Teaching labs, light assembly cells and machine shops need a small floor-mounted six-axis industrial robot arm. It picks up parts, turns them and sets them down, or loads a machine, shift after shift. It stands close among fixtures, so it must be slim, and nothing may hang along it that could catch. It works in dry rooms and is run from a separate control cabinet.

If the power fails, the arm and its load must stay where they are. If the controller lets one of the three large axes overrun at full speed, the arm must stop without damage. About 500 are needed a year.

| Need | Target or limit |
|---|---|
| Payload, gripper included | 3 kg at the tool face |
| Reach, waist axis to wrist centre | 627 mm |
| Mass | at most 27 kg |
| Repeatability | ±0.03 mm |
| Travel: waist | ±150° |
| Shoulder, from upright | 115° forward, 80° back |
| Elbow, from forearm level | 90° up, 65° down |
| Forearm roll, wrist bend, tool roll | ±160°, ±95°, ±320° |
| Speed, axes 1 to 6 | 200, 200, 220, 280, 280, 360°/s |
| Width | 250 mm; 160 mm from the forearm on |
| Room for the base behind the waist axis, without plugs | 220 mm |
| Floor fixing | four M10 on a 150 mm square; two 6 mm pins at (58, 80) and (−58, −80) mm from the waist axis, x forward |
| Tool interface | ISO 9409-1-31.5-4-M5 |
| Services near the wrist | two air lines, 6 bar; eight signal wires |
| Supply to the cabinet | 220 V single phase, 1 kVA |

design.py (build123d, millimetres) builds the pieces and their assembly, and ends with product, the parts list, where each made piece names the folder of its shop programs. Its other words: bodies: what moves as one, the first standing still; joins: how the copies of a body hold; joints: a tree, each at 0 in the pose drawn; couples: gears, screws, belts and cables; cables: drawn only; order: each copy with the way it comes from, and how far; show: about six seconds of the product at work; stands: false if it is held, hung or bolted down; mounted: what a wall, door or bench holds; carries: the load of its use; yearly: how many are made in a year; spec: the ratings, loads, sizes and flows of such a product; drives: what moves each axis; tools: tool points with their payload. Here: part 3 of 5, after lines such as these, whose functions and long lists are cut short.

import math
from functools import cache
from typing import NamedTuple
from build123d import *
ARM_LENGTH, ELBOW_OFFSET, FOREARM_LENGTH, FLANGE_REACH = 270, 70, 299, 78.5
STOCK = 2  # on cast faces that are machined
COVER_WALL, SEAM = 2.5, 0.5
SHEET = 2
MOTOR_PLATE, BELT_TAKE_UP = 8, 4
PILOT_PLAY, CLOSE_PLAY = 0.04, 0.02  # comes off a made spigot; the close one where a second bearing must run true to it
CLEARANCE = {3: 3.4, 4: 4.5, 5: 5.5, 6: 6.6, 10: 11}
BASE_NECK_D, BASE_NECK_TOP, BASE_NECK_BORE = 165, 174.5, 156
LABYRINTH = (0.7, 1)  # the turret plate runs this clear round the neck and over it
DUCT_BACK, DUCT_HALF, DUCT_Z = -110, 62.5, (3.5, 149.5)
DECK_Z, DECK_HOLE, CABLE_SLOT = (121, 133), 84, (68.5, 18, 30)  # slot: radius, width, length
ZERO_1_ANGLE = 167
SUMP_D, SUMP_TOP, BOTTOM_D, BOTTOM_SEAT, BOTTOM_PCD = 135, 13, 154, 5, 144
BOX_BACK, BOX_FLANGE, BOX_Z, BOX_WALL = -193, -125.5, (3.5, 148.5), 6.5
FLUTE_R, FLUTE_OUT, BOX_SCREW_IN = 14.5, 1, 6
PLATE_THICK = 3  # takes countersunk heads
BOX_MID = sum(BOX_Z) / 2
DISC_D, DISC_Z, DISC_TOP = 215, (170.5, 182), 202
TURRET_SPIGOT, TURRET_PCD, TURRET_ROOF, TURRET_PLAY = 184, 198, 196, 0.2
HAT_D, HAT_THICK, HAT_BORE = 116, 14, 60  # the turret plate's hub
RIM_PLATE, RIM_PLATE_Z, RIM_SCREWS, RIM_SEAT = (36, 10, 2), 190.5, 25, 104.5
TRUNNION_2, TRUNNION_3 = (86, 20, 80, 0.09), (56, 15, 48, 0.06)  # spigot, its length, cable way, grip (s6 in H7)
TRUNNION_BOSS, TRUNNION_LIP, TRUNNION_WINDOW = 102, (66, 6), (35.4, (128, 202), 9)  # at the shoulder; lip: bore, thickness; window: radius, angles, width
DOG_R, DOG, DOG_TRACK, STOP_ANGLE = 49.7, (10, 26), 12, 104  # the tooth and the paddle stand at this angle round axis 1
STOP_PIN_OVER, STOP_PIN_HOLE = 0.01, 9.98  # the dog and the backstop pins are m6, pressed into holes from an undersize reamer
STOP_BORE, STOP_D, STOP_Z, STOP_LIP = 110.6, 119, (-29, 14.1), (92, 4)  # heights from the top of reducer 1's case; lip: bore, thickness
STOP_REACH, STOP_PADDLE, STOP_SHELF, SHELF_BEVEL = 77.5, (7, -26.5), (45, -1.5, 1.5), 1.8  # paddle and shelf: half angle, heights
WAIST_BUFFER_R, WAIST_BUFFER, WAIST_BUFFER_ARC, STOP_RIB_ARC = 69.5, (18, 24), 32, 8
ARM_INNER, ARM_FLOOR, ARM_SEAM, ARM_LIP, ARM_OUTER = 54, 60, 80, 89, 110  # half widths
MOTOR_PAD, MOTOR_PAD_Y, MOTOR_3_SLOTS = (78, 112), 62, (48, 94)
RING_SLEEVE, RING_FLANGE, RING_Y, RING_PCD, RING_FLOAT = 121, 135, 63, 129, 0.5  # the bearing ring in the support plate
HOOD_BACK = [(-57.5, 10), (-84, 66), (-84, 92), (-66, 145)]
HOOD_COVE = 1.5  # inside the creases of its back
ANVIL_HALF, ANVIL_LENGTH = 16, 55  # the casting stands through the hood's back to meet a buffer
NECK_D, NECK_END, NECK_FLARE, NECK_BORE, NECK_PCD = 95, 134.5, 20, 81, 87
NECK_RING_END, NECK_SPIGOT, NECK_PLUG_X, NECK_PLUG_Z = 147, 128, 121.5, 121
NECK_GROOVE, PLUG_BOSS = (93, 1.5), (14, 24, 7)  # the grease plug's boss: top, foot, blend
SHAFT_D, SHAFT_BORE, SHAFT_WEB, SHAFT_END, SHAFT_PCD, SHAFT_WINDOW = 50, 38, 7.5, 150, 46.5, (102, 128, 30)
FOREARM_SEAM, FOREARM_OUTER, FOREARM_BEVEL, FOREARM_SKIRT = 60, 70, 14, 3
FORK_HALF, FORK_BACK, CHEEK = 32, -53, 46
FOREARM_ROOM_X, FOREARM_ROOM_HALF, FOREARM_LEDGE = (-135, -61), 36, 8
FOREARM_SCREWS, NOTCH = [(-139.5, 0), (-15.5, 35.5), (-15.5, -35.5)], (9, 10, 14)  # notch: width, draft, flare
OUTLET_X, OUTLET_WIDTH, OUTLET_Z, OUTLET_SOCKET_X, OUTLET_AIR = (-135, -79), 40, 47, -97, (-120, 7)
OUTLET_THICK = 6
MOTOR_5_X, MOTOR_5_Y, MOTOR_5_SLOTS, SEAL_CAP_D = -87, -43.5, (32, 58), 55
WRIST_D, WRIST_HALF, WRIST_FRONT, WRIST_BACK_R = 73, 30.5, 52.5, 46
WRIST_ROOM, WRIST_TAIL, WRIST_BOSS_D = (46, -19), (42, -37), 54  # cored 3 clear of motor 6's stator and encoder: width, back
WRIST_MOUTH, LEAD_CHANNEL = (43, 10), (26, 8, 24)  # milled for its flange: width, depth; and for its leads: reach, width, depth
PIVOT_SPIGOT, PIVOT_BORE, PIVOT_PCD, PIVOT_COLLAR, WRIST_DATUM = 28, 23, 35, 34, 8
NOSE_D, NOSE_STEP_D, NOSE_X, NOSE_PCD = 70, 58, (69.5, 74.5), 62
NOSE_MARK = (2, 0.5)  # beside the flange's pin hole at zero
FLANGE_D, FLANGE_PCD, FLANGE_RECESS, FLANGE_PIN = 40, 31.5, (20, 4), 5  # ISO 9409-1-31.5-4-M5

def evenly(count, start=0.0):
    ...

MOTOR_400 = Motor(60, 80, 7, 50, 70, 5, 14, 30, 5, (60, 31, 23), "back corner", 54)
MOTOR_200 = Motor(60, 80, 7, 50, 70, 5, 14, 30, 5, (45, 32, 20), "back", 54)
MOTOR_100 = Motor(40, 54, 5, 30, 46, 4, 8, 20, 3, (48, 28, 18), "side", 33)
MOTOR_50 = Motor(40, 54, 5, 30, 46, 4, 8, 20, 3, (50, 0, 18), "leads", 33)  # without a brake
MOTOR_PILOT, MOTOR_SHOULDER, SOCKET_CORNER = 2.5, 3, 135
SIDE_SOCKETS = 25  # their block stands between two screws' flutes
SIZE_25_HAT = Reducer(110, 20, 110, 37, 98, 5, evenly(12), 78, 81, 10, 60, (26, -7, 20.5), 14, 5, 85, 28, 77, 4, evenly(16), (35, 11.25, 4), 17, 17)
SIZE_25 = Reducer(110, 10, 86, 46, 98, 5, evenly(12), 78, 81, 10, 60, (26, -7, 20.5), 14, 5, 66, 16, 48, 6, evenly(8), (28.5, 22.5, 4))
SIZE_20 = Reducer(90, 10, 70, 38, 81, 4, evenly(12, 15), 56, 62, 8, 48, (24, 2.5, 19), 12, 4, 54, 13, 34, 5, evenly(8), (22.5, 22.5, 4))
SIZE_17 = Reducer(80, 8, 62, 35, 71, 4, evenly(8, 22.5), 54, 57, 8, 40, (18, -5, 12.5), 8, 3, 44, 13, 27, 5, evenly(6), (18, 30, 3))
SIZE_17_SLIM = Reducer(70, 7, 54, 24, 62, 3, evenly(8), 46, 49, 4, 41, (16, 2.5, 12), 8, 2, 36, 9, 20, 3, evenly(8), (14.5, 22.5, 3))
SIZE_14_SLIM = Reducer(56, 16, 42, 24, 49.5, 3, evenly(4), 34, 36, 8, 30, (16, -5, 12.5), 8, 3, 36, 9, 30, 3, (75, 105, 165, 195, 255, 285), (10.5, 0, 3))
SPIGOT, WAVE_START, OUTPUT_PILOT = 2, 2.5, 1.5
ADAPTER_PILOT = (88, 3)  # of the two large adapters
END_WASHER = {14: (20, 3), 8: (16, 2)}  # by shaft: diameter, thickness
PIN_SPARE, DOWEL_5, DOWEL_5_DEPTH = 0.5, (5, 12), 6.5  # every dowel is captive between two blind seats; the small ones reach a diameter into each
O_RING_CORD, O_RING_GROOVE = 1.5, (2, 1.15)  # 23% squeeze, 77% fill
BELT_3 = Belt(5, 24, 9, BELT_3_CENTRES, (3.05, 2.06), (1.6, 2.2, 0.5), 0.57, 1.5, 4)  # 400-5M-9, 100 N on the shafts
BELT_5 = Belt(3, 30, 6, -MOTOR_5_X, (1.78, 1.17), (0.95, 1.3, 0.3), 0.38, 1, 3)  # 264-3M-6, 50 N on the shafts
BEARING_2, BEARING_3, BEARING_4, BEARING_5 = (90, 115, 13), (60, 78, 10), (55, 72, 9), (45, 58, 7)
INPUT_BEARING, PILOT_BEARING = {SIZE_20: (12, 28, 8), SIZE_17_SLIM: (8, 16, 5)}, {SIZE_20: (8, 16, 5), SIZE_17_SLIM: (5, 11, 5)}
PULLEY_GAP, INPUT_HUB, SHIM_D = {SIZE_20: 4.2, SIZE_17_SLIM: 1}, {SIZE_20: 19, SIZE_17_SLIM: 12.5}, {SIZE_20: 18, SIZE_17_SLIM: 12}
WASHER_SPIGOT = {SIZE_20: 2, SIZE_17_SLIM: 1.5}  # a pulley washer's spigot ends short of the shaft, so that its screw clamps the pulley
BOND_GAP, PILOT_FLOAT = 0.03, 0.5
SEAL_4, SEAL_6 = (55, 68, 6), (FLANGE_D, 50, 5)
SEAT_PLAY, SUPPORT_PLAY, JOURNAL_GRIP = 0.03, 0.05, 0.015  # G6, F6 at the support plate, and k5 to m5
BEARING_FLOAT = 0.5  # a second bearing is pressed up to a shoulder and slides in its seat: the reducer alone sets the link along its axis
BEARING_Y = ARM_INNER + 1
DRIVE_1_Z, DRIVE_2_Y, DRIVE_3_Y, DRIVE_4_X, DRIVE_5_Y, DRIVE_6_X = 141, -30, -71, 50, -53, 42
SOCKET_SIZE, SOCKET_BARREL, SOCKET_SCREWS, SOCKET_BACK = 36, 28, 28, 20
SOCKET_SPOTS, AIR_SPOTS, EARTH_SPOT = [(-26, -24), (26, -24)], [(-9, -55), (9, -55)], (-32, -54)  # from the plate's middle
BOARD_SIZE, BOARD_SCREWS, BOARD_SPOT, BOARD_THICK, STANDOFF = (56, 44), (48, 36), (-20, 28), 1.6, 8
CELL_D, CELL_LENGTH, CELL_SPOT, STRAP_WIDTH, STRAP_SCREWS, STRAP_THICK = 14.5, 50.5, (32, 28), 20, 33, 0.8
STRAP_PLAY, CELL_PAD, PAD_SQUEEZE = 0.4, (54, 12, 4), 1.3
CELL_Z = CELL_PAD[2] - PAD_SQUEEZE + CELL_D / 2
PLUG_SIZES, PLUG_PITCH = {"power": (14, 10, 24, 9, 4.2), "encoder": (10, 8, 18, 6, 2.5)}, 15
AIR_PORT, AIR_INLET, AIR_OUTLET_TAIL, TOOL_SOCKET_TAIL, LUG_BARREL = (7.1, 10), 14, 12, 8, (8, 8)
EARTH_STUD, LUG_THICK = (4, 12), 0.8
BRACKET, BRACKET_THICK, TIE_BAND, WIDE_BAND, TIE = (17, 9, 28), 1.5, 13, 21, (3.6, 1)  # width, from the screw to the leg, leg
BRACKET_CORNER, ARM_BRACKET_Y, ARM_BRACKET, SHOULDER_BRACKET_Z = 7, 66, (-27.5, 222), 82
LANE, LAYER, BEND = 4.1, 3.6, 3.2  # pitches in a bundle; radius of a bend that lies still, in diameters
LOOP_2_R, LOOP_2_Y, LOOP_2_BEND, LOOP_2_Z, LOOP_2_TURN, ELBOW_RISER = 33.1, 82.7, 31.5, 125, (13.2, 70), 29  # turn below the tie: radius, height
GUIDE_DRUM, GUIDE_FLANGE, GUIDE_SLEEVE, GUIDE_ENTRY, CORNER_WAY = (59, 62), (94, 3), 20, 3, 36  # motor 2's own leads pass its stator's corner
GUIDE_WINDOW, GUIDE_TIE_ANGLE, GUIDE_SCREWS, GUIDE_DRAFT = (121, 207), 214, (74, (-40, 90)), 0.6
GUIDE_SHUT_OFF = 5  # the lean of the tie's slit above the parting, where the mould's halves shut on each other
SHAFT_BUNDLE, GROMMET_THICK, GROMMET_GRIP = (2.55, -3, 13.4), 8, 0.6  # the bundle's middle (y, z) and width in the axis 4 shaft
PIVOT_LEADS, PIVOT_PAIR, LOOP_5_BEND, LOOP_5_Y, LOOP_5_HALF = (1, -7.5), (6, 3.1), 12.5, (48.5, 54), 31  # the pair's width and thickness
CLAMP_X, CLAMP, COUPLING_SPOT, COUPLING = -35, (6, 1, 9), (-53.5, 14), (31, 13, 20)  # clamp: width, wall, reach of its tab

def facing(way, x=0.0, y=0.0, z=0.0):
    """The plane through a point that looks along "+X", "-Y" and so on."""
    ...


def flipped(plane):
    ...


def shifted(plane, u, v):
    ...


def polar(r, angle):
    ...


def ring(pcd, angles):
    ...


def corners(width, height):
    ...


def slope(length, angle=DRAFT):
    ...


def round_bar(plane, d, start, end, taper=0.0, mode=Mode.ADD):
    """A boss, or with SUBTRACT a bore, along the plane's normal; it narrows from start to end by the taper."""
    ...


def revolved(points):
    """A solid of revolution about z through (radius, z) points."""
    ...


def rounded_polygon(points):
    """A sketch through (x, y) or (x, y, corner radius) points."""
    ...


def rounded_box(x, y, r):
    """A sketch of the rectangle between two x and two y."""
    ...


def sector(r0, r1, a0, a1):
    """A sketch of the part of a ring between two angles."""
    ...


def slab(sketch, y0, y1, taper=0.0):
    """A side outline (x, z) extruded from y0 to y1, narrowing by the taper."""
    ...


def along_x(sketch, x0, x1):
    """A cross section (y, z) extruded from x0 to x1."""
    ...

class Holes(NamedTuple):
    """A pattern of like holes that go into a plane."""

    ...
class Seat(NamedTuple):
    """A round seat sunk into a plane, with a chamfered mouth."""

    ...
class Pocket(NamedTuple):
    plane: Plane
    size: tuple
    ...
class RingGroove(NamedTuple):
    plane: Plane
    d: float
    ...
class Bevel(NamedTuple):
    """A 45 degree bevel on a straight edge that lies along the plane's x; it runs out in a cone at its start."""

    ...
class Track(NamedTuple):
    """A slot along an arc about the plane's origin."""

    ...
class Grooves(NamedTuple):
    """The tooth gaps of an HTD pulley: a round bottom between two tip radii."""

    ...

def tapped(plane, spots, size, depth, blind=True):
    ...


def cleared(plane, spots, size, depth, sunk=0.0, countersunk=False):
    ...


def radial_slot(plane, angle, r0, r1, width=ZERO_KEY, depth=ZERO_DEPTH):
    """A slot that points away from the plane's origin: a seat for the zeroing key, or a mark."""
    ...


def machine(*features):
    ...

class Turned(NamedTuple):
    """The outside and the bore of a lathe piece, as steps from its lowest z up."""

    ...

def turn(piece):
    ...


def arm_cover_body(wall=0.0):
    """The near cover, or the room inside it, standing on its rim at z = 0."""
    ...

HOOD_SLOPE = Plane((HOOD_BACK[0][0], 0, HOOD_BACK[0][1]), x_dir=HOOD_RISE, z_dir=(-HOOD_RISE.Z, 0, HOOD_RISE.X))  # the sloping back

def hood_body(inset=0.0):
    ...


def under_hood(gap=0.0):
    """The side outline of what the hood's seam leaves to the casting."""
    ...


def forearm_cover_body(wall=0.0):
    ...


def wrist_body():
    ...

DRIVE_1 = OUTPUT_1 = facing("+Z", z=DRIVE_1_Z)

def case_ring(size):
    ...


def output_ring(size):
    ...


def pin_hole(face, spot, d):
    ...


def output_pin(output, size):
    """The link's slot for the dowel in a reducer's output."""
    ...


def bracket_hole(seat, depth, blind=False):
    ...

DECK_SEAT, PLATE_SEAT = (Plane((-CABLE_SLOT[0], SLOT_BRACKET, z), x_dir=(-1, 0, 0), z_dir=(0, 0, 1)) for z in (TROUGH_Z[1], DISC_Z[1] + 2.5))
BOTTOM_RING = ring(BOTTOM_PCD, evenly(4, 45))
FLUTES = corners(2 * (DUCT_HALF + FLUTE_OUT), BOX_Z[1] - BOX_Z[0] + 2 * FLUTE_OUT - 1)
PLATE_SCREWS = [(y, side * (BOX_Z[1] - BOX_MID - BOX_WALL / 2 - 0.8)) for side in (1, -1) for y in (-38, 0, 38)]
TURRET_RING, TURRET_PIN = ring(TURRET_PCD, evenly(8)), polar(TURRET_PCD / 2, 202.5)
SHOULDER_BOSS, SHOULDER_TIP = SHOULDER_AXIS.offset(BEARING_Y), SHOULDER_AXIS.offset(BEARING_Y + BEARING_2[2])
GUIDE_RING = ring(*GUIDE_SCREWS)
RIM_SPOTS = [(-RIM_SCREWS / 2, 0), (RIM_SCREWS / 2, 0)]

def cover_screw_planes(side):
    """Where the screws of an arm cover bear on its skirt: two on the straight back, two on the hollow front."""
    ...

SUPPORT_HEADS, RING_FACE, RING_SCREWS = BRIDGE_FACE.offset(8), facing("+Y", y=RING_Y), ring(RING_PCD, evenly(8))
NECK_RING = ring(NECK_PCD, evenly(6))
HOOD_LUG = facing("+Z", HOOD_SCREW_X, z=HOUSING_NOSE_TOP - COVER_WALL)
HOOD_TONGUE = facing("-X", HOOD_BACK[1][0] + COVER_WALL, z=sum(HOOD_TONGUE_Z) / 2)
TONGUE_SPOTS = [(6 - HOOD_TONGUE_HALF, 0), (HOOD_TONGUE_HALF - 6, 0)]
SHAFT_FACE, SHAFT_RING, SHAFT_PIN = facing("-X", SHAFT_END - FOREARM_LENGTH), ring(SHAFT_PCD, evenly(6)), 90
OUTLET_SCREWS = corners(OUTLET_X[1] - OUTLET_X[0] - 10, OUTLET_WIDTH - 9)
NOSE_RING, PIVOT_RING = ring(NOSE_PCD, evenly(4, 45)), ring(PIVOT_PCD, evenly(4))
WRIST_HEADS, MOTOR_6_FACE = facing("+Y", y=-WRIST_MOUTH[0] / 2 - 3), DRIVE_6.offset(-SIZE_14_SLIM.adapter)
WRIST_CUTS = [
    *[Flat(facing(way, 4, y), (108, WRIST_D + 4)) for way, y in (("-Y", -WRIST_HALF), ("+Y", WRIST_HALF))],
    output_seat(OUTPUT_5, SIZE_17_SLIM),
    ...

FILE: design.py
def wrist_room():
    half, mouth, seat = WRIST_ROOM[0] / 2, WRIST_MOUTH[0] / 2 - STOCK, MOTOR_6_FACE.origin.X
    with BuildPart() as room:
        round_bar(facing("+X"), *WRIST_TAIL, 0)
        fillet(room.edges().sort_by(Axis.X)[0], 4)
        add(along_x(rounded_box((-half, half), (-half, half), 8), WRIST_ROOM[1], seat - WRIST_MOUTH[1]))
        add(along_x(rounded_box((-mouth, mouth), (-mouth, mouth), 6), 0, seat + STOCK + 1))
        round_bar(facing("+X"), SIZE_14_SLIM.d - 2 * STOCK, seat + STOCK, WRIST_FRONT + 8)
        round_bar(facing("+Y"), PIVOT_SPIGOT - 4, half - 1, WRIST_HALF + 6)
    return room.part


def make_wrist_body():
    with BuildPart() as wrist:
        add(wrist_body())
        add(wrist_room(), mode=Mode.SUBTRACT)
        machine(*WRIST_CUTS)
    return wrist.part


# ---------------------------------------------------------------- moulded covers
ARM_COVER_FACE = facing("-Y", y=-ARM_SEAM)


def skirt_holes(side):
    return [cleared(plane, [(0, 0)], 3, COVER_WALL + 1, countersunk=True) for plane in cover_screw_planes(side)]


def make_near_arm_cover():
    with BuildPart() as cover:
        add(ARM_COVER_FACE * arm_cover_body())
        add(ARM_COVER_FACE * arm_cover_body(COVER_WALL), mode=Mode.SUBTRACT)
        machine(*skirt_holes(-1))
    return cover.part


def make_far_arm_cover():
    with BuildPart() as cover:
        mirror(make_near_arm_cover(), about=Plane.XZ)
    return cover.part


def notches(grow, floor):
    """The three pockets in which a forearm cover's screws sit."""
    with BuildPart() as pockets:
        r, reach = NOTCH[0] / 2 + grow, 20
        apex = -r / math.sin(math.radians(NOTCH[2]))
        for (x, z), angle, inward in zip(FOREARM_SCREWS, (180, 90, -90), (2, 4, 4)):
            with BuildSketch(Plane.XY.offset(floor)):
                with Locations(Pos(x, z) * Rot(0, 0, angle) * Pos(-inward, 0)):
                    add(rounded_polygon([(apex, 0, r), *[(reach, side * slope(reach - apex, NOTCH[2])) for side in (-1, 1)]]))
            extrude(amount=FOREARM_OUTER - FOREARM_SEAM + 2, taper=-NOTCH[1])
    return pockets.part


def forearm_cover_skin():
    with BuildPart() as skin:
        add(forearm_cover_body())
        add(notches(0, COVER_WALL), mode=Mode.SUBTRACT)
    return skin.part


def forearm_cover_room():
    with BuildPart() as room:
        add(forearm_cover_body(COVER_WALL))
        add(notches(1.6, -1), mode=Mode.SUBTRACT)
    return room.part


FOREARM_COVER_HOLES = cleared(Plane.XY.offset(COVER_WALL), FOREARM_SCREWS, 3, COVER_WALL + 1)


def make_forearm_cover():
    with BuildPart() as cover:
        add(forearm_cover_skin())
        add(forearm_cover_room(), mode=Mode.SUBTRACT)
        machine(FOREARM_COVER_HOLES)
    return cover.part


HOOD_BOSS, HOOD_TAIL = HOOD_LUG.offset(2 * COVER_WALL), HOOD_TONGUE.offset(COVER_WALL)
HOOD_HOLES = [cleared(HOOD_BOSS, [(0, 0)], 5, 2 * COVER_WALL + 1), cleared(HOOD_TAIL, TONGUE_SPOTS, 3, COVER_WALL + 1, countersunk=True)]


@cache
def hood_skin():
    with BuildPart() as skin:
        add(hood_body())
        round_bar(HOOD_BOSS, 14.5, -3.5, 0, 32)
    return skin.part


def hood_notch():
    """Round the housing's anvil; it widens downwards for draft."""
    half, top = ANVIL_HALF + 1, ANVIL_LENGTH + 1
    with BuildPart() as notch:
        with BuildSketch(HOOD_SLOPE):
            Polygon((0, -half - slope(top)), (top, -half), (top, half), (0, half + slope(top)), align=None)
        extrude(amount=2 * COVER_WALL, both=True)
    return notch.part

@cache
def hood_room():
    with BuildPart() as room:
        add(hood_body(COVER_WALL))
        bevels = [f for f in room.faces().filter_by(GeomType.PLANE) if 0.5 < abs(f.normal_at().Y) < 0.95]
        knee = room.edges().filter_by(Axis.Y).sort_by_distance((HOOD_BACK[1][0], 0, HOOD_BACK[1][1]))[0]
        fillet([knee, *[e for f in bevels for e in f.edges() if e.center().Z > 0]], HOOD_COVE)
    return room.part


def make_elbow_cover():
    with BuildPart() as hood:
        add(hood_skin())
        add([hood_room(), slab(under_hood(SEAM), -60, 60), hood_notch()], mode=Mode.SUBTRACT)
        machine(*HOOD_HOLES)
    return hood.part


# ---------------------------------------------------------------- turned pieces
def turned_piece(shape, cuts):
    with BuildPart() as piece:
        turn(shape)
        machine(*cuts)
    return piece.part


OUTPUT_1_Z = DRIVE_1_Z + SIZE_25_HAT.length
HAT_TOP, PLATE_UNDER = facing("+Z", z=OUTPUT_1_Z + HAT_THICK), facing("-Z", z=DISC_Z[0])
RECESS_TOP, SPIGOT_TOP = BASE_NECK_TOP + LABYRINTH[1], DISC_Z[1] + 2.5
TURRET_PLATE = Turned(
    [(DISC_D, *DISC_Z), (TURRET_SPIGOT - TURRET_PLAY, DISC_Z[1], SPIGOT_TOP), (HAT_D, SPIGOT_TOP, OUTPUT_1_Z + HAT_THICK)],
    [(BASE_NECK_D + 2 * LABYRINTH[0], DISC_Z[0], RECESS_TOP), (SIZE_25_HAT.out_d, RECESS_TOP, OUTPUT_1_Z),
     (HAT_BORE, OUTPUT_1_Z, OUTPUT_1_Z + HAT_THICK)],
)
DOG_SPOT = polar(DOG_R, STOP_ANGLE + 180)
TURRET_PLATE_CUTS = [
    cleared(HAT_TOP, output_ring(SIZE_25_HAT), SIZE_25_HAT.out_screw, HAT_THICK + 1),
    Holes(HAT_TOP, [DOG_SPOT], STOP_PIN_HOLE, HAT_TOP.origin.Z - RECESS_TOP + 1, "reamed"),
    Pocket(facing("+Z", -CABLE_SLOT[0], z=SPIGOT_TOP), CABLE_SLOT[1:], 3, SPIGOT_TOP - RECESS_TOP + 0.5),
    bracket_hole(PLATE_SEAT, SPIGOT_TOP - RECESS_TOP + 1),
    cleared(PLATE_UNDER, TURRET_RING, 5, DISC_Z[1] - DISC_Z[0] + 1, sunk=5.5),
    Holes(facing("+Z", z=DISC_Z[1]), [TURRET_PIN], 5, DOWEL_5_DEPTH, "reamed", True),
    output_pin(OUTPUT_1, SIZE_25_HAT),
    radial_slot(PLATE_UNDER, -ZERO_1_ANGLE, BASE_NECK_D / 2 + 1.5, DISC_D / 2 + 3),
]


def make_turret_plate():
    return turned_piece(TURRET_PLATE, TURRET_PLATE_CUTS)


def waist_stop_outline(half, root):
    """The drum with a wing of that half angle along x, blended at its root."""
    with BuildSketch() as outline:
        Circle(STOP_D / 2)
        add(sector(STOP_BORE / 2, STOP_REACH, -half, half))
        corners_at = lambda r: [v for v in outline.vertices() if v.X > 0 and abs(v.Y) > 1 and abs(math.hypot(v.X, v.Y) - r) < 0.01]
        fillet(corners_at(STOP_D / 2), root)
        fillet(corners_at(STOP_REACH), 1)
    return outline.sketch


PADDLE_OUTLINE, SHELF_OUTLINE = waist_stop_outline(STOP_PADDLE[0], 3.2), waist_stop_outline(STOP_SHELF[0], 6.2)
STOP_TOP, STOP_FOOT = facing("+Z", z=STOP_Z[1]), facing("-Z", z=STOP_Z[0])
WAIST_STOP_CUTS = [
    Seat(STOP_TOP, STOP_LIP[0], STOP_Z[1] + 1, 0),
    Track(STOP_TOP, DOG_R, (DOG_TRACK, 360 - DOG_TRACK), STOP_BORE - 2 * DOG_R, STOP_Z[1] - STOP_LIP[1]),
    *[Bevel(Plane((0, 0, STOP_SHELF[2]), x_dir=(*polar(1, side * (STOP_SHELF[0] + 0.4)), 0), z_dir=(0, 0, 1)), (STOP_D / 2 + 5, STOP_REACH + 2),
            SHELF_BEVEL) for side in (1, -1)],
    Seat(STOP_FOOT, STOP_BORE, -STOP_Z[0]),
]


def make_waist_stop():
    """z = 0 lies on reducer 1's case; the tooth and the paddle point along x."""
    with BuildPart() as stop:
        round_bar(Plane.XY, STOP_D, *STOP_Z)
        extrude(Pos(0, 0, STOP_PADDLE[1]) * PADDLE_OUTLINE, STOP_SHELF[1] - STOP_PADDLE[1], dir=(0, 0, 1))
        extrude(Pos(0, 0, STOP_SHELF[1]) * SHELF_OUTLINE, STOP_SHELF[2] - STOP_SHELF[1], dir=(0, 0, 1))
        machine(*WAIST_STOP_CUTS)
    return stop.part


def make_waist_buffer():
    """A length of bar with both ends mitred towards axis 1."""
    inner, outer = (WAIST_BUFFER_R + side * WAIST_BUFFER[0] / 2 for side in (-1, 1))
    side = [(r, slope(r, WAIST_BUFFER_ARC / 2)) for r in (outer, inner)]
    return plate_of(rounded_polygon(side + [(x, -y) for x, y in side[::-1]]), WAIST_BUFFER[1])


def o_ring_groove(unit, plane=Plane.XY):
    return RingGroove(plane, unit.o_ring + O_RING_CORD, *O_RING_GROOVE)


def motor_ring(motor):
    return ring(motor.pcd, evenly(4, 45))


def adapter(size, motor):
    """Joins a motor to its reducer, with an O-ring to each; z = 0 is the back of the reducer's flange. It stays bare, to earth the link."""
    t, play = size.adapter, CLOSE_PLAY if size is SIZE_25 else PILOT_PLAY
    outside = [(size.d - PILOT_PLAY, -t, 0), (size.recess - play, 0, SPIGOT)]
    inside = [(motor.pilot, -t, MOTOR_PILOT + 0.5 - t), (size.hub[0] + 2, MOTOR_PILOT + 0.5 - t, SPIGOT)]
    if size is SIZE_25:
        outside.insert(0, (ADAPTER_PILOT[0] - play, -t - ADAPTER_PILOT[1], -t))
        inside.insert(0, (motor.corner + 1.5, -t - ADAPTER_PILOT[1], -t))
    seat = facing("-Z", z=-t)
    if motor.pcd < size.o_ring:  # blind, since the grease lies behind them
        taps = tapped(seat, motor_ring(motor), motor.screw, t - 1.8)._replace(run_out=2)
    else:
        taps = tapped(seat, motor_ring(motor), motor.screw, t + 1, blind=False)
    return Turned(outside, inside), [cleared(Plane.XY, case_ring(size), size.screw, t + 1), o_ring_groove(size), o_ring_groove(motor, seat), taps]


def make_adapter_25():
    return turned_piece(*adapter(SIZE_25, MOTOR_400))


def make_adapter_17():
    return turned_piece(*adapter(SIZE_17, MOTOR_100))


def make_adapter_14():
    return turned_piece(*adapter(SIZE_14_SLIM, MOTOR_50))


def bearing_end(size):
    """Where the input bearing stops on the lip of its housing."""
    return SPIGOT - INPUT_BEARING[size][2]


def pulley_start(size):
    """Where the pulley's inner flange begins, outside the input housing."""
    return -size.adapter - PULLEY_GAP[size]


def pulley_end(size, belt):
    return pulley_start(size) - belt.rim - belt.width - 0.6


def input_housing(size):
    """Closes a belt-driven reducer and holds the main bearing of its input shaft."""
    d, end = INPUT_BEARING[size][1], bearing_end(size)
    shape = Turned([(size.d, -size.adapter, 0), (size.recess - PILOT_PLAY, 0, SPIGOT)], [(d - 2.4, -size.adapter, end), (d + BOND_GAP, end, SPIGOT)], 0.3)
    return shape, [o_ring_groove(size), cleared(Plane.XY, case_ring(size), size.screw, size.adapter + 1)]


def make_input_housing_20():
    return turned_piece(*input_housing(SIZE_20))


def make_input_housing_17():
    return turned_piece(*input_housing(SIZE_17_SLIM))


def key_length(size):
    return size.key + 4


def key_depth(width):
    """How deep a DIN 6885 key sits in its shaft."""
    return {2: 1.2, 3: 1.8, 4: 2.5, 5: 3}[width]


def key_planes(size, belt):
    """The shaft's surface over the middle of the wave generator's key and of the pulley's."""
    heights = (WAVE_START + 1 + key_length(size) / 2, (bearing_end(size) + pulley_end(size, belt) + 2.3) / 2)
    return [Plane((size.bore / 2, 0, z), x_dir=(0, 0, 1), z_dir=(1, 0, 0)) for z in heights]


def input_shaft(size, belt):
    """Its end screw clamps the pulley, the bearing's inner ring, the shim and the wave generator against the collar."""
    d, end, pilot, floor = size.bore, pulley_end(size, belt) + 2.3, PILOT_BEARING[size], size.length - size.out_thick
    shape = Turned([(d - 0.02, end, bearing_end(size)), (d + JOURNAL_GRIP / 2, bearing_end(size), size.hub[2]), (d + 4, size.hub[2], floor - 1),
                    (pilot[0] + 2, floor - 1, floor), (pilot[0] + JOURNAL_GRIP / 2, floor, floor + pilot[2] - 0.5)], [], 0.3)
    seats = [Pocket(plane, (key_length(size), size.key), size.key / 2 - 0.005, key_depth(size.key)) for plane in key_planes(size, belt)]
    return shape, [*seats, tapped(facing("-Z", z=end), [(0, 0)], belt.screw, 8)]


def make_input_shaft_20():
    return turned_piece(*input_shaft(SIZE_20, BELT_3))


def make_input_shaft_17():
    return turned_piece(*input_shaft(SIZE_17_SLIM, BELT_5))


def rim_radius(belt):
    return belt.teeth * belt.pitch / (2 * math.pi) - belt.cord


def keyway_top(bore, key):
    return bore / 2 + key - key_depth(key) + 0.2


def pulley(belt, bore, key, hub_d, hub):
    """z = 0 is the end of the hub, which stops on a shoulder; the washer is the outer flange."""
    r, top = rim_radius(belt), hub + belt.rim + belt.width + 0.6
    shape = Turned([(hub_d, 0, hub), (round(2 * r + 5), hub, hub + belt.rim), (2 * r, hub + belt.rim, top)], [(bore, 0, top)], 0.3)
    return shape, [Grooves(facing("+Z", z=top), belt.teeth, belt.groove, r, belt.width + 0.6)], (key, keyway_top(bore, key))


def input_pulley(size, belt):
    return pulley(belt, size.bore, size.key, INPUT_HUB[size], bearing_end(size) - pulley_start(size))


def motor_pulley(size, belt, motor, gap):
    """gap: from the motor's face to the back of the reducer's flange."""
    return pulley(belt, motor.shaft, motor.key, motor.shaft + 8, gap - MOTOR_SHOULDER - pulley_start(size))


PULLEYS = {
    "input 3": input_pulley(SIZE_20, BELT_3),
    "motor 3": motor_pulley(SIZE_20, BELT_3, MOTOR_200, -DRIVE_3_Y - MOTOR_PAD_Y),
    "input 5": input_pulley(SIZE_17_SLIM, BELT_5),
    "motor 5": motor_pulley(SIZE_17_SLIM, BELT_5, MOTOR_100, MOTOR_5_Y - DRIVE_5_Y),
}


def cut_keyway(width, top):
    with Locations((top / 2, 0, 0)):
        Box(top, width, 200, mode=Mode.SUBTRACT)


def toothed_pulley(which):
    shape, cuts, keyway = PULLEYS[which]
    with BuildPart() as wheel:
        turn(shape)
        machine(*cuts)
        cut_keyway(*keyway)
    return wheel.part


def make_input_pulley_3():
    return toothed_pulley("input 3")


def make_motor_pulley_3():
    return toothed_pulley("motor 3")


def make_input_pulley_5():
    return toothed_pulley("input 5")


def make_motor_pulley_5():
    return toothed_pulley("motor 5")


def pulley_washer(size, belt):
    shape = Turned([(size.bore - 0.1, -WASHER_SPIGOT[size], 0), (round(2 * rim_radius(belt) + 5), 0, belt.rim)], [], 0.2)
    return shape, [cleared(facing("+Z", z=belt.rim), [(0, 0)], belt.screw, belt.rim + 3, countersunk=True)]


def make_pulley_washer_3():
    return turned_piece(*pulley_washer(SIZE_20, BELT_3))


def make_pulley_washer_5():
    return turned_piece(*pulley_washer(SIZE_17_SLIM, BELT_5))


def trunnion(sizes, bearing, lip=None):
    """z = 0 lies on the casting's boss, which is the shoulder of both the trunnion and its bearing."""
    (spigot, length, bore, grip), end = sizes, bearing[2]
    inside = [(bore, -length, end - lip[1]), (lip[0], end - lip[1], end)] if lip else [(bore, -length, end)]
    return Turned([(spigot + grip, -length, 0), (bearing[0] + JOURNAL_GRIP, 0, end)], inside)


SHOULDER_TRUNNION, ELBOW_TRUNNION = trunnion(TRUNNION_2, BEARING_2, TRUNNION_LIP), trunnion(TRUNNION_3, BEARING_3)
TRUNNION_END = facing("+Z", z=BEARING_2[2])
TRUNNION_CUTS = [Track(TRUNNION_END, TRUNNION_WINDOW[0], [-angle for angle in TRUNNION_WINDOW[1][::-1]], TRUNNION_WINDOW[2], TRUNNION_LIP[1] + 0.5),
                 tapped(TRUNNION_END, GUIDE_RING, 3, TRUNNION_LIP[1] + 1, blind=False)]


def make_trunnion_2():
    return turned_piece(SHOULDER_TRUNNION, TRUNNION_CUTS)


def make_trunnion_3():
    return turned_piece(ELBOW_TRUNNION, [])


RING_ENDS = (BEARING_Y - BEARING_FLOAT - RING_Y, BEARING_Y + BEARING_2[2] + BEARING_FLOAT - RING_Y)  # from its seat on the support plate
BEARING_RING = Turned([(RING_SLEEVE, RING_ENDS[0], 0), (RING_FLANGE, 0, RING_ENDS[1])], [(BEARING_2[1] + SUPPORT_PLAY, *RING_ENDS)])
BEARING_RING_CUTS = [cleared(facing("+Z", z=RING_ENDS[1]), RING_SCREWS, 3, RING_ENDS[1] + 0.5)]


def make_bearing_ring():
    return turned_piece(BEARING_RING, BEARING_RING_CUTS)


# The axis 4 shaft and the neck ring are measured from the back of reducer 4's flange.
BEARING_4_Z = NECK_END - BEARING_4[2] / 2 - DRIVE_4_X
SHAFT_TOP, SHAFT_COLLAR = facing("+Z", z=SHAFT_END - DRIVE_4_X), BEARING_4_Z + BEARING_4[2]
FOREARM_SHAFT = Turned(  # the bearing goes on from behind the collar, the seal from the front
    [(SHAFT_D, SIZE_17.length - OUTPUT_PILOT, BEARING_4_Z), (BEARING_4[0] + JOURNAL_GRIP, BEARING_4_Z, SHAFT_COLLAR),
     (BEARING_4[0] + 3, SHAFT_COLLAR, SHAFT_COLLAR + 2), (SEAL_4[0] - PILOT_PLAY, SHAFT_COLLAR + 2, SHAFT_END - DRIVE_4_X)],
    [(SIZE_17.out_d, SIZE_17.length - OUTPUT_PILOT, SIZE_17.length), (17, SIZE_17.length, SIZE_17.length + SHAFT_WEB),
     (SHAFT_BORE, SIZE_17.length + SHAFT_WEB, SHAFT_END - DRIVE_4_X)],
)
FOREARM_SHAFT_CUTS = [
    cleared(facing("-Z", z=SIZE_17.length), output_ring(SIZE_17), 5, SHAFT_WEB + 1),
    output_pin(Plane.XY, SIZE_17),
    tapped(SHAFT_TOP, SHAFT_RING, 4, 9),
    pin_hole(SHAFT_TOP, polar(SHAFT_PCD / 2, SHAFT_PIN), 3),
    Pocket(facing("+Y", y=SHAFT_D / 2, z=sum(SHAFT_WINDOW[:2]) / 2 - DRIVE_4_X), (SHAFT_WINDOW[2], SHAFT_WINDOW[1] - SHAFT_WINDOW[0]), 4.5, 15),
]


def make_forearm_shaft():
    return turned_piece(FOREARM_SHAFT, FOREARM_SHAFT_CUTS)


RING_Z = [x - DRIVE_4_X for x in (NECK_SPIGOT, NECK_END, NECK_RING_END)]
SEAL_4_Z = RING_Z[2] - SEAL_4[2] - 0.5
NECK_RING_SHAPE = Turned(
    [(NECK_BORE - PILOT_PLAY, *RING_Z[:2]), (NECK_GROOVE[0], RING_Z[1], RING_Z[1] + NECK_GROOVE[1]), (NECK_D, RING_Z[1] + NECK_GROOVE[1], RING_Z[2])],
    [(BEARING_4[1] + SEAT_PLAY, RING_Z[0], SHAFT_COLLAR + BEARING_FLOAT), (SEAL_4[1] - 2, SHAFT_COLLAR + BEARING_FLOAT, SEAL_4_Z),
     (SEAL_4[1], SEAL_4_Z, RING_Z[2])],
)
NECK_RING_CUTS = [cleared(facing("+Z", z=RING_Z[2]), NECK_RING, 3, RING_Z[2] - RING_Z[1] + 1, sunk=6),
                  radial_slot(facing("+Z", z=RING_Z[2]), 90, SEAL_4[1] / 2 + 2, NECK_D / 2 + 3)]


def make_neck_ring():
    return turned_piece(NECK_RING_SHAPE, NECK_RING_CUTS)


PIVOT_END = PIVOT_COLLAR + BEARING_5[2]
PIVOT = Turned([(PIVOT_SPIGOT - PILOT_PLAY, WRIST_HALF - 4, WRIST_HALF), (BEARING_5[0] + 3, WRIST_HALF, PIVOT_COLLAR),
                (BEARING_5[0] + JOURNAL_GRIP, PIVOT_COLLAR, PIVOT_END)], [(PIVOT_BORE, WRIST_HALF - 4, PIVOT_END)])
PIVOT_CUTS = [cleared(facing("+Z", z=PIVOT_END), PIVOT_RING, 3, PIVOT_END - WRIST_HALF + 1)]


def make_wrist_pivot():
    return turned_piece(PIVOT, PIVOT_CUTS)


# The nose ring and the tool flange are measured from the wrist centre.
OUTPUT_6_X, SEAL_6_X = DRIVE_6_X + SIZE_14_SLIM.length, NOSE_X[1] - 1 - SEAL_6[2]
NOSE = Turned(
    [(NOSE_D, WRIST_FRONT, NOSE_X[0]), (NOSE_STEP_D, *NOSE_X)],
    [(SIZE_14_SLIM.d, WRIST_FRONT, WRIST_FRONT + 10), (SEAL_6[1], WRIST_FRONT + 10, NOSE_X[1] - 1), (FLANGE_D + 1.5, NOSE_X[1] - 1, NOSE_X[1])],
    0.3,
)
NOSE_HEADS = facing("+Z", z=NOSE_X[0] - 3.5)
NOSE_CUTS = [cleared(facing("+Z", z=NOSE_X[0]), NOSE_RING, 3, NOSE_X[0] - WRIST_FRONT + 1, sunk=3.5)._replace(above=NOSE_X[1] - NOSE_X[0] + 0.5),
             radial_slot(facing("+Z", z=NOSE_X[1]), 0, SEAL_6[1] / 2, NOSE_STEP_D / 2 + 2, *NOSE_MARK)]


def make_nose_ring():
    return turned_piece(NOSE, NOSE_CUTS)


TOOL_FACE, FLANGE_SUNK = facing("+Z", z=FLANGE_REACH), 7.5
TOOL_FLANGE = Turned(
    [(FLANGE_D, OUTPUT_6_X - OUTPUT_PILOT, FLANGE_REACH)],
    [(SIZE_14_SLIM.out_d, OUTPUT_6_X - OUTPUT_PILOT, OUTPUT_6_X), (12, OUTPUT_6_X, FLANGE_REACH - FLANGE_RECESS[1]),
     (FLANGE_RECESS[0], FLANGE_REACH - FLANGE_RECESS[1], FLANGE_REACH)],
)
TOOL_FLANGE_CUTS = [
    tapped(TOOL_FACE, ring(FLANGE_PCD, evenly(4, 45)), 5, 8),
    Holes(TOOL_FACE, [(FLANGE_PCD / 2, 0)], FLANGE_PIN, 6, "reamed", True),
    cleared(TOOL_FACE, output_ring(SIZE_14_SLIM), 3, FLANGE_REACH - OUTPUT_6_X + 0.2, sunk=FLANGE_SUNK),
    output_pin(Plane.XY.offset(DRIVE_6_X), SIZE_14_SLIM),
]


def make_tool_flange():
    return turned_piece(TOOL_FLANGE, TOOL_FLANGE_CUTS)


# ---------------------------------------------------------------- sheet pieces
def plate_of(outline, thickness, holes=()):
    with BuildPart() as plate:
        extrude(outline, thickness, dir=(0, 0, 1))
        machine(*holes)
    return plate.part


def pierced(outline, *holes):
    """A flat outline less its laser-cut holes (spots, diameter)."""
    with BuildSketch() as sketch:
        add(outline)
        for spots, d in holes:
            with Locations(*spots):
                Circle(d / 2, mode=Mode.SUBTRACT)
    return sketch.sketch


def bottom_flat():
    with BuildSketch() as disc:
        Circle(BOTTOM_D / 2 - 0.3)
    return pierced(disc.sketch, (BOTTOM_RING, CLEARANCE[4]))


def make_bottom_plate():
    return plate_of(bottom_flat(), SHEET)


def around(centre, spots):
    return [(centre[0] + u, centre[1] + v) for u, v in spots]


CONNECTOR_FACE = facing("+X", BOX_BACK - PLATE_THICK, z=BOX_MID)  # z = 0 is the plate's outside
SOCKET_HOLES = [p for spot in SOCKET_SPOTS for p in around(spot, corners(SOCKET_SCREWS, SOCKET_SCREWS))]
BOARD_HOLES, STRAP_HOLES = around(BOARD_SPOT, corners(*BOARD_SCREWS)), around(CELL_SPOT, [(-STRAP_SCREWS / 2, 0), (STRAP_SCREWS / 2, 0)])
OUTSIDE = flipped(Plane.XY)
CONNECTOR_HOLES = [
    cleared(OUTSIDE, [(u, -v) for u, v in PLATE_SCREWS + SOCKET_HOLES + BOARD_HOLES + STRAP_HOLES], 3, PLATE_THICK + 1, countersunk=True),
    Holes(OUTSIDE, [(EARTH_SPOT[0], -EARTH_SPOT[1])], EARTH_STUD[0], PLATE_THICK + 1),
    Holes(OUTSIDE, [(u, -v) for u, v in AIR_SPOTS], AIR_PORT[0], PLATE_THICK + 1),
]


def connector_flat():
    half = (BOX_Z[1] - BOX_Z[0] - 1) / 2
    return pierced(rounded_box((-DUCT_HALF, DUCT_HALF), (-half, half), 1), (FLUTES, 2 * FLUTE_R), (SOCKET_SPOTS, SOCKET_BARREL + 0.4))


def make_connector_plate():
    return plate_of(connector_flat(), PLATE_THICK, CONNECTOR_HOLES)


OUTLET_TOP = Plane.XY.offset(OUTLET_THICK)
TOOL_SOCKET_SPOT, AIR_OUTLET_SPOTS = (OUTLET_SOCKET_X - sum(OUTLET_X) / 2, 0), [(OUTLET_AIR[0] - sum(OUTLET_X) / 2, y)
                                                                                for y in (-OUTLET_AIR[1], OUTLET_AIR[1])]
OUTLET_HOLES = [
    cleared(OUTLET_TOP, OUTLET_SCREWS, 3, OUTLET_THICK + 1, countersunk=True),
    tapped(OUTLET_TOP, [TOOL_SOCKET_SPOT], 12, OUTLET_THICK + 1, blind=False),
    tapped(OUTLET_TOP, AIR_OUTLET_SPOTS, 8, OUTLET_THICK + 1, blind=False),
]


def outlet_flat():
    half = (OUTLET_X[1] - OUTLET_X[0]) / 2
    return rounded_box((-half, half), (-OUTLET_WIDTH / 2, OUTLET_WIDTH / 2), 2)


def make_outlet_plate():
    return plate_of(outlet_flat(), OUTLET_THICK, OUTLET_HOLES)


def rim_flat():
    with BuildSketch() as slot:
        SlotOverall(*RIM_PLATE[:2])
    return pierced(slot.sketch, (RIM_SPOTS, CLEARANCE[3]))


def make_rim_plate():
    return plate_of(rim_flat(), RIM_PLATE[2])


def motor_plate(motor, size, slots, along_y):
    """Slots along the belt set its tension, with a spring balance hooked into the plain hole. The plate stays bare, to earth the link."""
    top, slot = Plane.XY.offset(MOTOR_PLATE), (CLEARANCE[4] + BELT_TAKE_UP, CLEARANCE[4])[:: -1 if along_y else 1]
    with BuildSketch() as flat:
        RectangleRounded(*size, 7)
        Circle(motor.pilot / 2 + 0.15, mode=Mode.SUBTRACT)
    cuts = [Pocket(shifted(top, *spot), slot, CLEARANCE[4] / 2 - 0.05, MOTOR_PLATE + 0.5) for spot in corners(*slots)]
    return flat.sketch, MOTOR_PLATE, [*cuts, cleared(top, [(0, 7 - size[1] / 2)], 4, MOTOR_PLATE + 1),
                                      tapped(top, motor_ring(motor), motor.screw, MOTOR_PLATE + 1, blind=False)]


MOTOR_PLATE_3 = (MOTOR_200, (MOTOR_PAD[0] - 12, MOTOR_PAD[1] - 2), MOTOR_3_SLOTS, True)
MOTOR_PLATE_5 = (MOTOR_100, (MOTOR_5_SLOTS[0] + 18, MOTOR_5_SLOTS[1] + 13), MOTOR_5_SLOTS, False)


def make_motor_plate_3():
    return plate_of(*motor_plate(*MOTOR_PLATE_3))


def make_motor_plate_5():
    return plate_of(*motor_plate(*MOTOR_PLATE_5))


def bent_strip(line, thickness, width):
    """A strip bent along a centre line (y, z), with inside radii of one thickness."""
    with BuildPart() as strip:
        with BuildSketch(Plane.YZ):
            with BuildLine():
                FilletPolyline(*line, radius=1.5 * thickness)
            trace(line_width=thickness)
        extrude(amount=width / 2, both=True)
    return strip.part


def bracket_line():
    t, y = BRACKET_THICK, BRACKET[1] + BRACKET_THICK / 2
    return [(-6, t / 2), (y, t / 2), (y, BRACKET[2])]


TIE_WINDOWS, TIE_SLOT = [BRACKET[2] - band - 1.25 for band in (TIE_BAND, WIDE_BAND)], (7, 2.5, 1)


def make_cable_bracket():
    """The harness is tied round its leg, or through one of the leg's windows."""
    t = BRACKET_THICK
    with BuildPart() as bracket:
        add(bent_strip(bracket_line(), t, BRACKET[0]))
        fillet(bracket.edges().filter_by(Axis.Z).group_by(Axis.Y)[0], BRACKET_CORNER)
        machine(cleared(Plane.XY.offset(t), [(0, 0)], 4, t + 1),
                *[Pocket(facing("-Y", y=BRACKET[1] - 1, z=z), TIE_SLOT[:2], TIE_SLOT[2], t + 2) for z in TIE_WINDOWS])
    return bracket.part


def strap_line():
    """Its roof holds the cell down in the foam pad; the cell slides out endways."""
    t, half, end = STRAP_THICK, CELL_D / 2 + STRAP_THICK / 2 + STRAP_PLAY, STRAP_SCREWS / 2 + 5
    side = [(half, CELL_Z + CELL_D / 2 + t / 2), (half, t / 2), (end, t / 2)]
    return [(-y, z) for y, z in side[::-1]] + side


STRAP_FEET = cleared(Plane.XY.offset(STRAP_THICK), [(0, -STRAP_SCREWS / 2), (0, STRAP_SCREWS / 2)], 3, 2)


def make_cell_strap():
    with BuildPart() as strap:
        add(bent_strip(strap_line(), STRAP_THICK, STRAP_WIDTH))
        machine(STRAP_FEET)
    return strap.part


def grommet_flat(bore, middle, window):
    """Slit to its window, so that it goes round the leads after they are threaded."""
    with BuildSketch() as flat:
        Circle((bore + GROMMET_GRIP) / 2)
        with Locations(middle):
            RectangleRounded(*window, 1.5, mode=Mode.SUBTRACT)
            Rectangle(bore, 0.6, align=(Align.MAX, Align.CENTER), mode=Mode.SUBTRACT)
    return flat.sketch


SHAFT_GROMMET, PIVOT_GROMMET = (SHAFT_BORE, SHAFT_BUNDLE[:2], (2 * LANE, SHAFT_BUNDLE[2])), (PIVOT_BORE, PIVOT_LEADS, PIVOT_PAIR)


def make_harness_grommet():
    return plate_of(grommet_flat(*SHAFT_GROMMET), GROMMET_THICK)


def make_wrist_grommet():
    return plate_of(grommet_flat(*PIVOT_GROMMET), GROMMET_THICK)


GUIDE_HOLES = cleared(Plane.XY.offset(GUIDE_FLANGE[1]), GUIDE_RING, 3, GUIDE_FLANGE[1] + 1, countersunk=True)
GUIDE_TIE_Z = LOOP_2_Y - SHOULDER_TIP.origin.Y


def guide_slit():
    """It runs up the sleeve and through the flange, and the tie passes under its end."""
    with BuildPart() as slit:
        with BuildSketch(Plane.XY.offset(-GUIDE_SLEEVE - 1)):
            with PolarLocations(sum(GUIDE_DRUM) / 4, 1, -GUIDE_TIE_ANGLE):
                Rectangle(5, TIE[0] + 2.5)
        extrude(amount=GUIDE_SLEEVE + 1, taper=2 * GUIDE_DRAFT)
        extrude(slit.faces().sort_by(Axis.Z)[-1], GUIDE_TIE_Z - WIDE_BAND / 2, taper=GUIDE_SHUT_OFF)
    return slit.part

def make_harness_guide():
    """A drum over motor 2's tail, on which the shoulder loop winds; z = 0 lies on the end of the trunnion."""
    (bore, r), (flange, thick), top = (d / 2 for d in GUIDE_DRUM), GUIDE_FLANGE, GUIDE_TIE_Z + WIDE_BAND / 2
    up, down = slope(top, GUIDE_DRAFT), slope(GUIDE_SLEEVE, GUIDE_DRAFT)
    with BuildPart() as guide:
        add(revolved([(bore, 0), (bore + down, -GUIDE_SLEEVE), (r - down, -GUIDE_SLEEVE), (r, 0), (flange / 2, 0), (flange / 2, thick),
                      (r, thick), (r - up, top), (bore + up, top)]))
        with BuildSketch():  # the window is open to the rim, so that the guide goes past the leads after they are threaded
            add(sector(r, flange / 2 + 1, -GUIDE_WINDOW[1], -GUIDE_WINDOW[0]))
        extrude(amount=thick, mode=Mode.SUBTRACT)
        fillet(guide.edges(Select.LAST).filter_by(Axis.Z).sort_by_distance((0, 0, 0))[-2:], 3)
        add(guide_slit(), mode=Mode.SUBTRACT)
        machine(GUIDE_HOLES)
    return guide.part


def make_battery_board():
    w, h = (size / 2 for size in BOARD_SIZE)
    return plate_of(pierced(rounded_box((-w, w), (-h, h), 2), (corners(*BOARD_SCREWS), 3.2)), BOARD_THICK)


# ---------------------------------------------------------------- bought parts, to their catalogue sizes
def bar_of(*steps, bore=0.0):
    """A plain round part from (diameter, from, to) steps."""
    with BuildPart() as part:
        for step in steps:
            round_bar(Plane.XY, *step)
        if bore:
            round_bar(Plane.XY, bore, -200, 200, mode=Mode.SUBTRACT)
    return part.part


def socket_planes(motor):
    """The faces of a motor's power socket and encoder socket; an angled plug's lead leaves along their x."""
    stator, brake, _ = motor.lengths
    if motor.sockets == "leads":
        return []
    if motor.sockets == "side":
        middle = Plane((motor.frame / 2, 0, -stator - brake - 6), x_dir=(0, 0, 1), z_dir=(1, 0, 0))
        return [shifted(middle, 0, side * (SIDE_SOCKETS - size[0]) / 2) for side, size in zip((1, -1), PLUG_SIZES.values())]
    return socket_pair(Plane((0, 0, -sum(motor.lengths)), x_dir=(*polar(1, SOCKET_CORNER * (motor.sockets == "back corner")), 0), z_dir=(0, 0, -1)))


def socket_pair(middle):
    return [shifted(middle, 0, side * PLUG_PITCH / 2) for side in (1, -1)]


def keyed_nose(kind, plane, mode):
    """Its cut corner lets it in one way only."""
    width, thick, _, depth, _ = PLUG_SIZES[kind]
    x, y = thick / 2 - 0.7, width / 2 - 0.6
    with BuildPart() as nose:
        with BuildSketch(plane):
            Polygon((-x, -y), (x, -y), (x, y), (1 - x, y), (-x, y - 1), align=None)
        extrude(amount=-depth)
    add(nose.part, mode=mode)


def make_motor_stator(motor):
    """z = 0 is the mounting face, and the shaft points along z."""
    length = motor.lengths[0]
    with BuildPart() as stator:
        for d, z0, z1 in ((motor.corner, -motor.flange, 0), (0.9 * motor.corner, -length, -motor.flange)):
            with BuildSketch(Plane.XY.offset(z0)):
                Rectangle(motor.frame, motor.frame)
                Circle(d / 2, mode=Mode.INTERSECT)
                with Locations(*motor_ring(motor)):
                    Circle(CLEARANCE[motor.screw] / 2 if z1 == 0 else motor.screw * 0.75 + 1.2, mode=Mode.SUBTRACT)
            extrude(amount=z1 - z0)
        round_bar(Plane.XY, motor.pilot, 0, MOTOR_PILOT)
        round_bar(Plane.XY, motor.shaft + 2.06, -length, MOTOR_PILOT, mode=Mode.SUBTRACT)
        round_bar(Plane.XY, motor.frame / 2 + 0.8, 5.95 - length, -7.95, mode=Mode.SUBTRACT)
    return stator.part


def make_motor_rotor(motor):
    stator, brake, _ = motor.lengths
    key = motor.reach - 9
    with BuildPart() as rotor:
        round_bar(Plane.XY, motor.shaft + 2, -stator - brake - 4, MOTOR_SHOULDER)
        round_bar(Plane.XY, motor.frame / 2, 6 - stator, -8)
        round_bar(Plane.XY, motor.shaft, MOTOR_SHOULDER, motor.reach)
        with Locations((motor.shaft / 2 - key_depth(motor.key) + motor.key / 2, 0, motor.reach - 1 - key / 2)):
            Box(motor.key, motor.key, key)
        machine(shaft_end(motor))
    return rotor.part


def shaft_end(motor):
    return tapped(facing("+Z", z=motor.reach), [(0, 0)], motor.screw - 1, 10)


def make_motor_brake(motor):
    stator, brake, _ = motor.lengths
    return bar_of((motor.frame - 2, -stator - brake, -stator), bore=motor.shaft + 2.06)


def make_motor_encoder(motor):
    top = -sum(motor.lengths[:2])
    with BuildPart() as encoder:
        round_bar(Plane.XY, motor.frame - 4, top - motor.lengths[2], top)
        fillet(encoder.edges().sort_by(Axis.Z)[0], 2)
        if motor.sockets == "side":
            with Locations((motor.frame / 2 - 6, 0, top - 6)):
                Box(12, SIDE_SOCKETS, 12)
        round_bar(Plane.XY, motor.shaft + 3, top - 5, top, mode=Mode.SUBTRACT)
        for kind, plane in zip(PLUG_SIZES, socket_planes(motor)):
            keyed_nose(kind, plane, Mode.SUBTRACT)
    return encoder.part


COUPLING_SOCKETS = socket_pair(Plane((0, COUPLING[1] / 2, 0), x_dir=(0, -1, 0), z_dir=(0, 0, -1)))


def make_wrist_coupling():
    """The sockets in which leads P6 and E6 end; y = 0 lies on the forearm's cheek."""
    with BuildPart() as block:
        Box(*COUPLING, align=(Align.CENTER, Align.MIN, Align.MIN))
        for kind, plane in zip(PLUG_SIZES, COUPLING_SOCKETS):
            keyed_nose(kind, plane, Mode.SUBTRACT)
        machine(cleared(facing("+Y", y=COUPLING[1], z=COUPLING[2] - 4), [(0, 0)], 3, COUPLING[1] + 1))
    return block.part


def make_cable_clamp():
    """A loop round two leads that run along y, with a doubled tab."""
    (width, wall, reach), (across, thick) = CLAMP, PIVOT_PAIR
    with BuildPart() as clamp:
        with BuildSketch(Plane.XZ):
            with Locations((0, wall + thick / 2)):
                SlotOverall(across + 2 * wall, thick + 2 * wall)
            Rectangle(reach + 3.5, 2 * wall, align=Align.MIN)
            with Locations((0, wall + thick / 2)):
                SlotOverall(across, thick, mode=Mode.SUBTRACT)
        extrude(amount=width / 2, both=True)
        machine(cleared(Plane.XY.offset(2 * wall), [(reach, 0)], 3, 3 * wall))
    return clamp.part


def make_plug(kind, angled=False):
    """z = 0 lies on the socket's face."""
    width, thick, length, depth, pitch = PLUG_SIZES[kind]
    with BuildPart() as plug:
        with Locations((-thick / 2, 0)):
            Box(*((length, width, thick) if angled else (thick, width, length - depth)), align=(Align.MIN, Align.CENTER, Align.MIN))
        fillet(plug.edges().filter_by(Axis.X if angled else Axis.Z), 1)
        keyed_nose(kind, Plane.XY, Mode.ADD)
        with BuildSketch(Plane.XY.offset(-depth)):
            with GridLocations(pitch, pitch, 2, 3):
                Circle(pitch / 6)
        extrude(amount=depth - 1, mode=Mode.SUBTRACT)
    return plug.part


def roller_ring(size, play):
    """The crossed rollers, as a band round the output flange."""
    middle = size.length - (size.out_thick + size.proud) / 2
    return size.out_d + 3 + 2 * play, middle - 1.5 - play, middle + 1.5 + play


def make_reducer_case(size):
    """The rigid spline with the outer ring of the output bearing."""
    front, bearing = size.length - size.proud, size.length - size.out_thick - 0.5
    with BuildPart() as case:
        turn(Turned([(size.d, 0, size.flange), (size.body, size.flange, front)][: 1 + (front > size.flange)],
                    [(size.recess, 0, SPIGOT), (size.wave + 1.4, SPIGOT, bearing), (size.out_d + 0.06, bearing, front)], 0.3))
        round_bar(Plane.XY, *roller_ring(size, 0.03), mode=Mode.SUBTRACT)
        machine(HAT_TAPS if size is SIZE_25_HAT else cleared(Plane.XY.offset(size.flange), case_ring(size), size.screw, size.flange + 1))
    return case.part


HAT_TAPS = tapped(facing("-Z"), case_ring(SIZE_25_HAT), SIZE_25_HAT.screw, SIZE_25_HAT.flange - 4, blind=False)


def output_holes(size):
    return tapped(Plane.XY.offset(size.length), output_ring(size), size.out_screw, size.out_thick - size.cup - 1)._replace(blind=False)


def make_flexspline(size):
    """The flexible cup with the output flange."""
    floor = size.length - size.out_thick + size.cup
    with BuildPart() as cup:
        round_bar(Plane.XY, size.out_d, floor - size.cup, size.length)
        round_bar(Plane.XY, *roller_ring(size, 0))
        if size.cup:
            round_bar(Plane.XY, size.wave + 3, 0, floor, mode=Mode.SUBTRACT)
        turn(Turned([(size.wave + 1.2, WAVE_START, floor - 0.6), (min(size.wave, size.out_d), floor - 0.6, floor)],
                    [(size.wave + 0.1, WAVE_START, floor - 1.2), (size.hub[0] + 4, floor - 1.2, floor)], 0.1))
        machine(output_holes(size), Holes(Plane.XY.offset(size.length), [polar(*size.pin[:2])], size.pin[2], size.pin[2]))
        if size in PILOT_BEARING:
            machine(Seat(facing("-Z", z=floor), PILOT_BEARING[size][1], PILOT_BEARING[size][2] + PILOT_FLOAT, 0.3))
    return cup.part


def make_wave_generator(size):
    """On a motor its hub reaches back to the shaft's shoulder, and stands 0.5 proud of the shaft's end for the washer to clamp it."""
    with BuildPart() as wave:
        round_bar(Plane.XY, size.wave, WAVE_START, WAVE_START + size.wave / 7)
        round_bar(Plane.XY, *size.hub)
        round_bar(Plane.XY, size.bore, *size.hub[1:], mode=Mode.SUBTRACT)
        cut_keyway(size.key, keyway_top(size.bore, size.key))
    return wave.part


def make_end_washer(motor):
    d, thick = END_WASHER[motor.shaft]
    with BuildPart() as washer:
        round_bar(Plane.XY, d, 0, thick)
        machine(cleared(Plane.XY.offset(thick), [(0, 0)], motor.screw - 1, thick + 1, countersunk=True))
    return washer.part


def make_inner_ring(size):
    d, big, width = size
    land = d + 0.3 * (big - d)
    with BuildPart() as inner:
        turn(Turned([(land, 0, 0.35 * width), (land - 1, 0.35 * width, 0.65 * width), (land, 0.65 * width, width)], [(d, 0, width)], 0.001))
    return inner.part


def make_outer_ring(size):
    """With the balls and the seals."""
    d, big, width = size
    land, shoulder = d + 0.3 * (big - d), big - 0.3 * (big - d)
    half = [(big / 2 - 0.3, 0), (shoulder / 2, 0), (shoulder / 2, 0.3), (land / 2 + 0.1, 0.3), (land / 2 + 0.1, 0.35 * width + 0.02),
            (land / 2 - 0.48, 0.35 * width + 0.02)]
    return revolved([(big / 2, 0.3), *half, *[(r, width - z) for r, z in half[::-1]], (big / 2, width - 0.3)])


def make_lip_seal(size):
    """Its open side is at z = 0."""
    r, big, width = size[0] / 2, size[1] / 2, size[2]
    return revolved([(r - 0.2, 0.4 * width), (r + 1, 0.2 * width), (r + 1.8, 0.2 * width), (r + 1.8, width - 1.2), (big - 1.2, width - 1.2),
                     (big - 1.2, 0), (big, 0), (big, width), (r + 1, width)])


def make_sealing_cap():
    r, width = SEAL_CAP_D / 2, FORK_BACK - FOREARM_ROOM_X[1]
    return revolved([(0, 0), (r, 0), (r, -width), (r - 1.5, -width), (r - 1.5, -1.5), (0, -1.5)])


def make_o_ring(unit):
    with BuildPart() as seal:
        Torus((unit.o_ring + O_RING_CORD) / 2, O_RING_CORD / 2)
    return seal.part


def make_shim(size):
    return bar_of((SHIM_D[size], SPIGOT, WAVE_START), bore=size.bore + 0.1)


def make_key(size):
    with BuildPart() as key:
        with BuildSketch(Plane.XY.offset(-key_depth(size.key))):
            SlotOverall(key_length(size), size.key)
        extrude(amount=size.key)
    return key.part


def make_belt(belt):
    """It runs along x from the motor's pulley; teeth are drawn on its two free runs."""
    r, (gap, deep) = rim_radius(belt), belt.tooth
    with BuildPart() as band:
        with BuildSketch():
            with Locations((belt.centres / 2, 0)):
                SlotCenterToCenter(belt.centres, 2 * (r + 0.2 * belt.pitch + 0.6))
                SlotCenterToCenter(belt.centres, 2 * r, mode=Mode.SUBTRACT)
                with GridLocations(belt.pitch, 2 * r - deep + 0.4, round(belt.centres / belt.pitch) - 6, 2):
                    RectangleRounded(gap, deep + 0.4, deep / 2 + 0.15)
        extrude(amount=belt.width)
    return band.part


HEADS = {  # diameter, height, key
    "ISO4762": {3: (5.5, 3, 2.5), 4: (7, 4, 3), 5: (8.5, 5, 4), 6: (10, 6, 5)},
    "ISO7380": {3: (5.7, 1.65, 2), 4: (7.6, 2.2, 2.5), 5: (9.5, 2.75, 3)},
    "ISO10642": {3: (6.72, 1.86, 2), 4: (8.96, 2.48, 2.5)},
}


def make_screw(standard, size, length):
    d, high, key = HEADS[standard][size]
    top = high if standard in ("ISO4762", "ISO7380") else 0
    head = {"ISO4762": [(d / 2 - 0.3, high), (d / 2, high - 0.3), (d / 2, 0), (size / 2, 0)],
        "ISO7380": [(0.27 * d, high), (0.42 * d, 0.6 * high), (d / 2, 0.2 * high), (d / 2, 0), (size / 2, 0)],
        "ISO10642": [(d / 2, 0), (size / 2, -high)]}
    with BuildPart() as screw:
        add(revolved([(0, top), *head[standard], (size / 2, -length), (0, -length)]))
        with BuildSketch(Plane.XY.offset(top)):
            RegularPolygon(key / 2, 6, major_radius=False)
        extrude(amount=-0.4 * size, mode=Mode.SUBTRACT)
    return screw.part
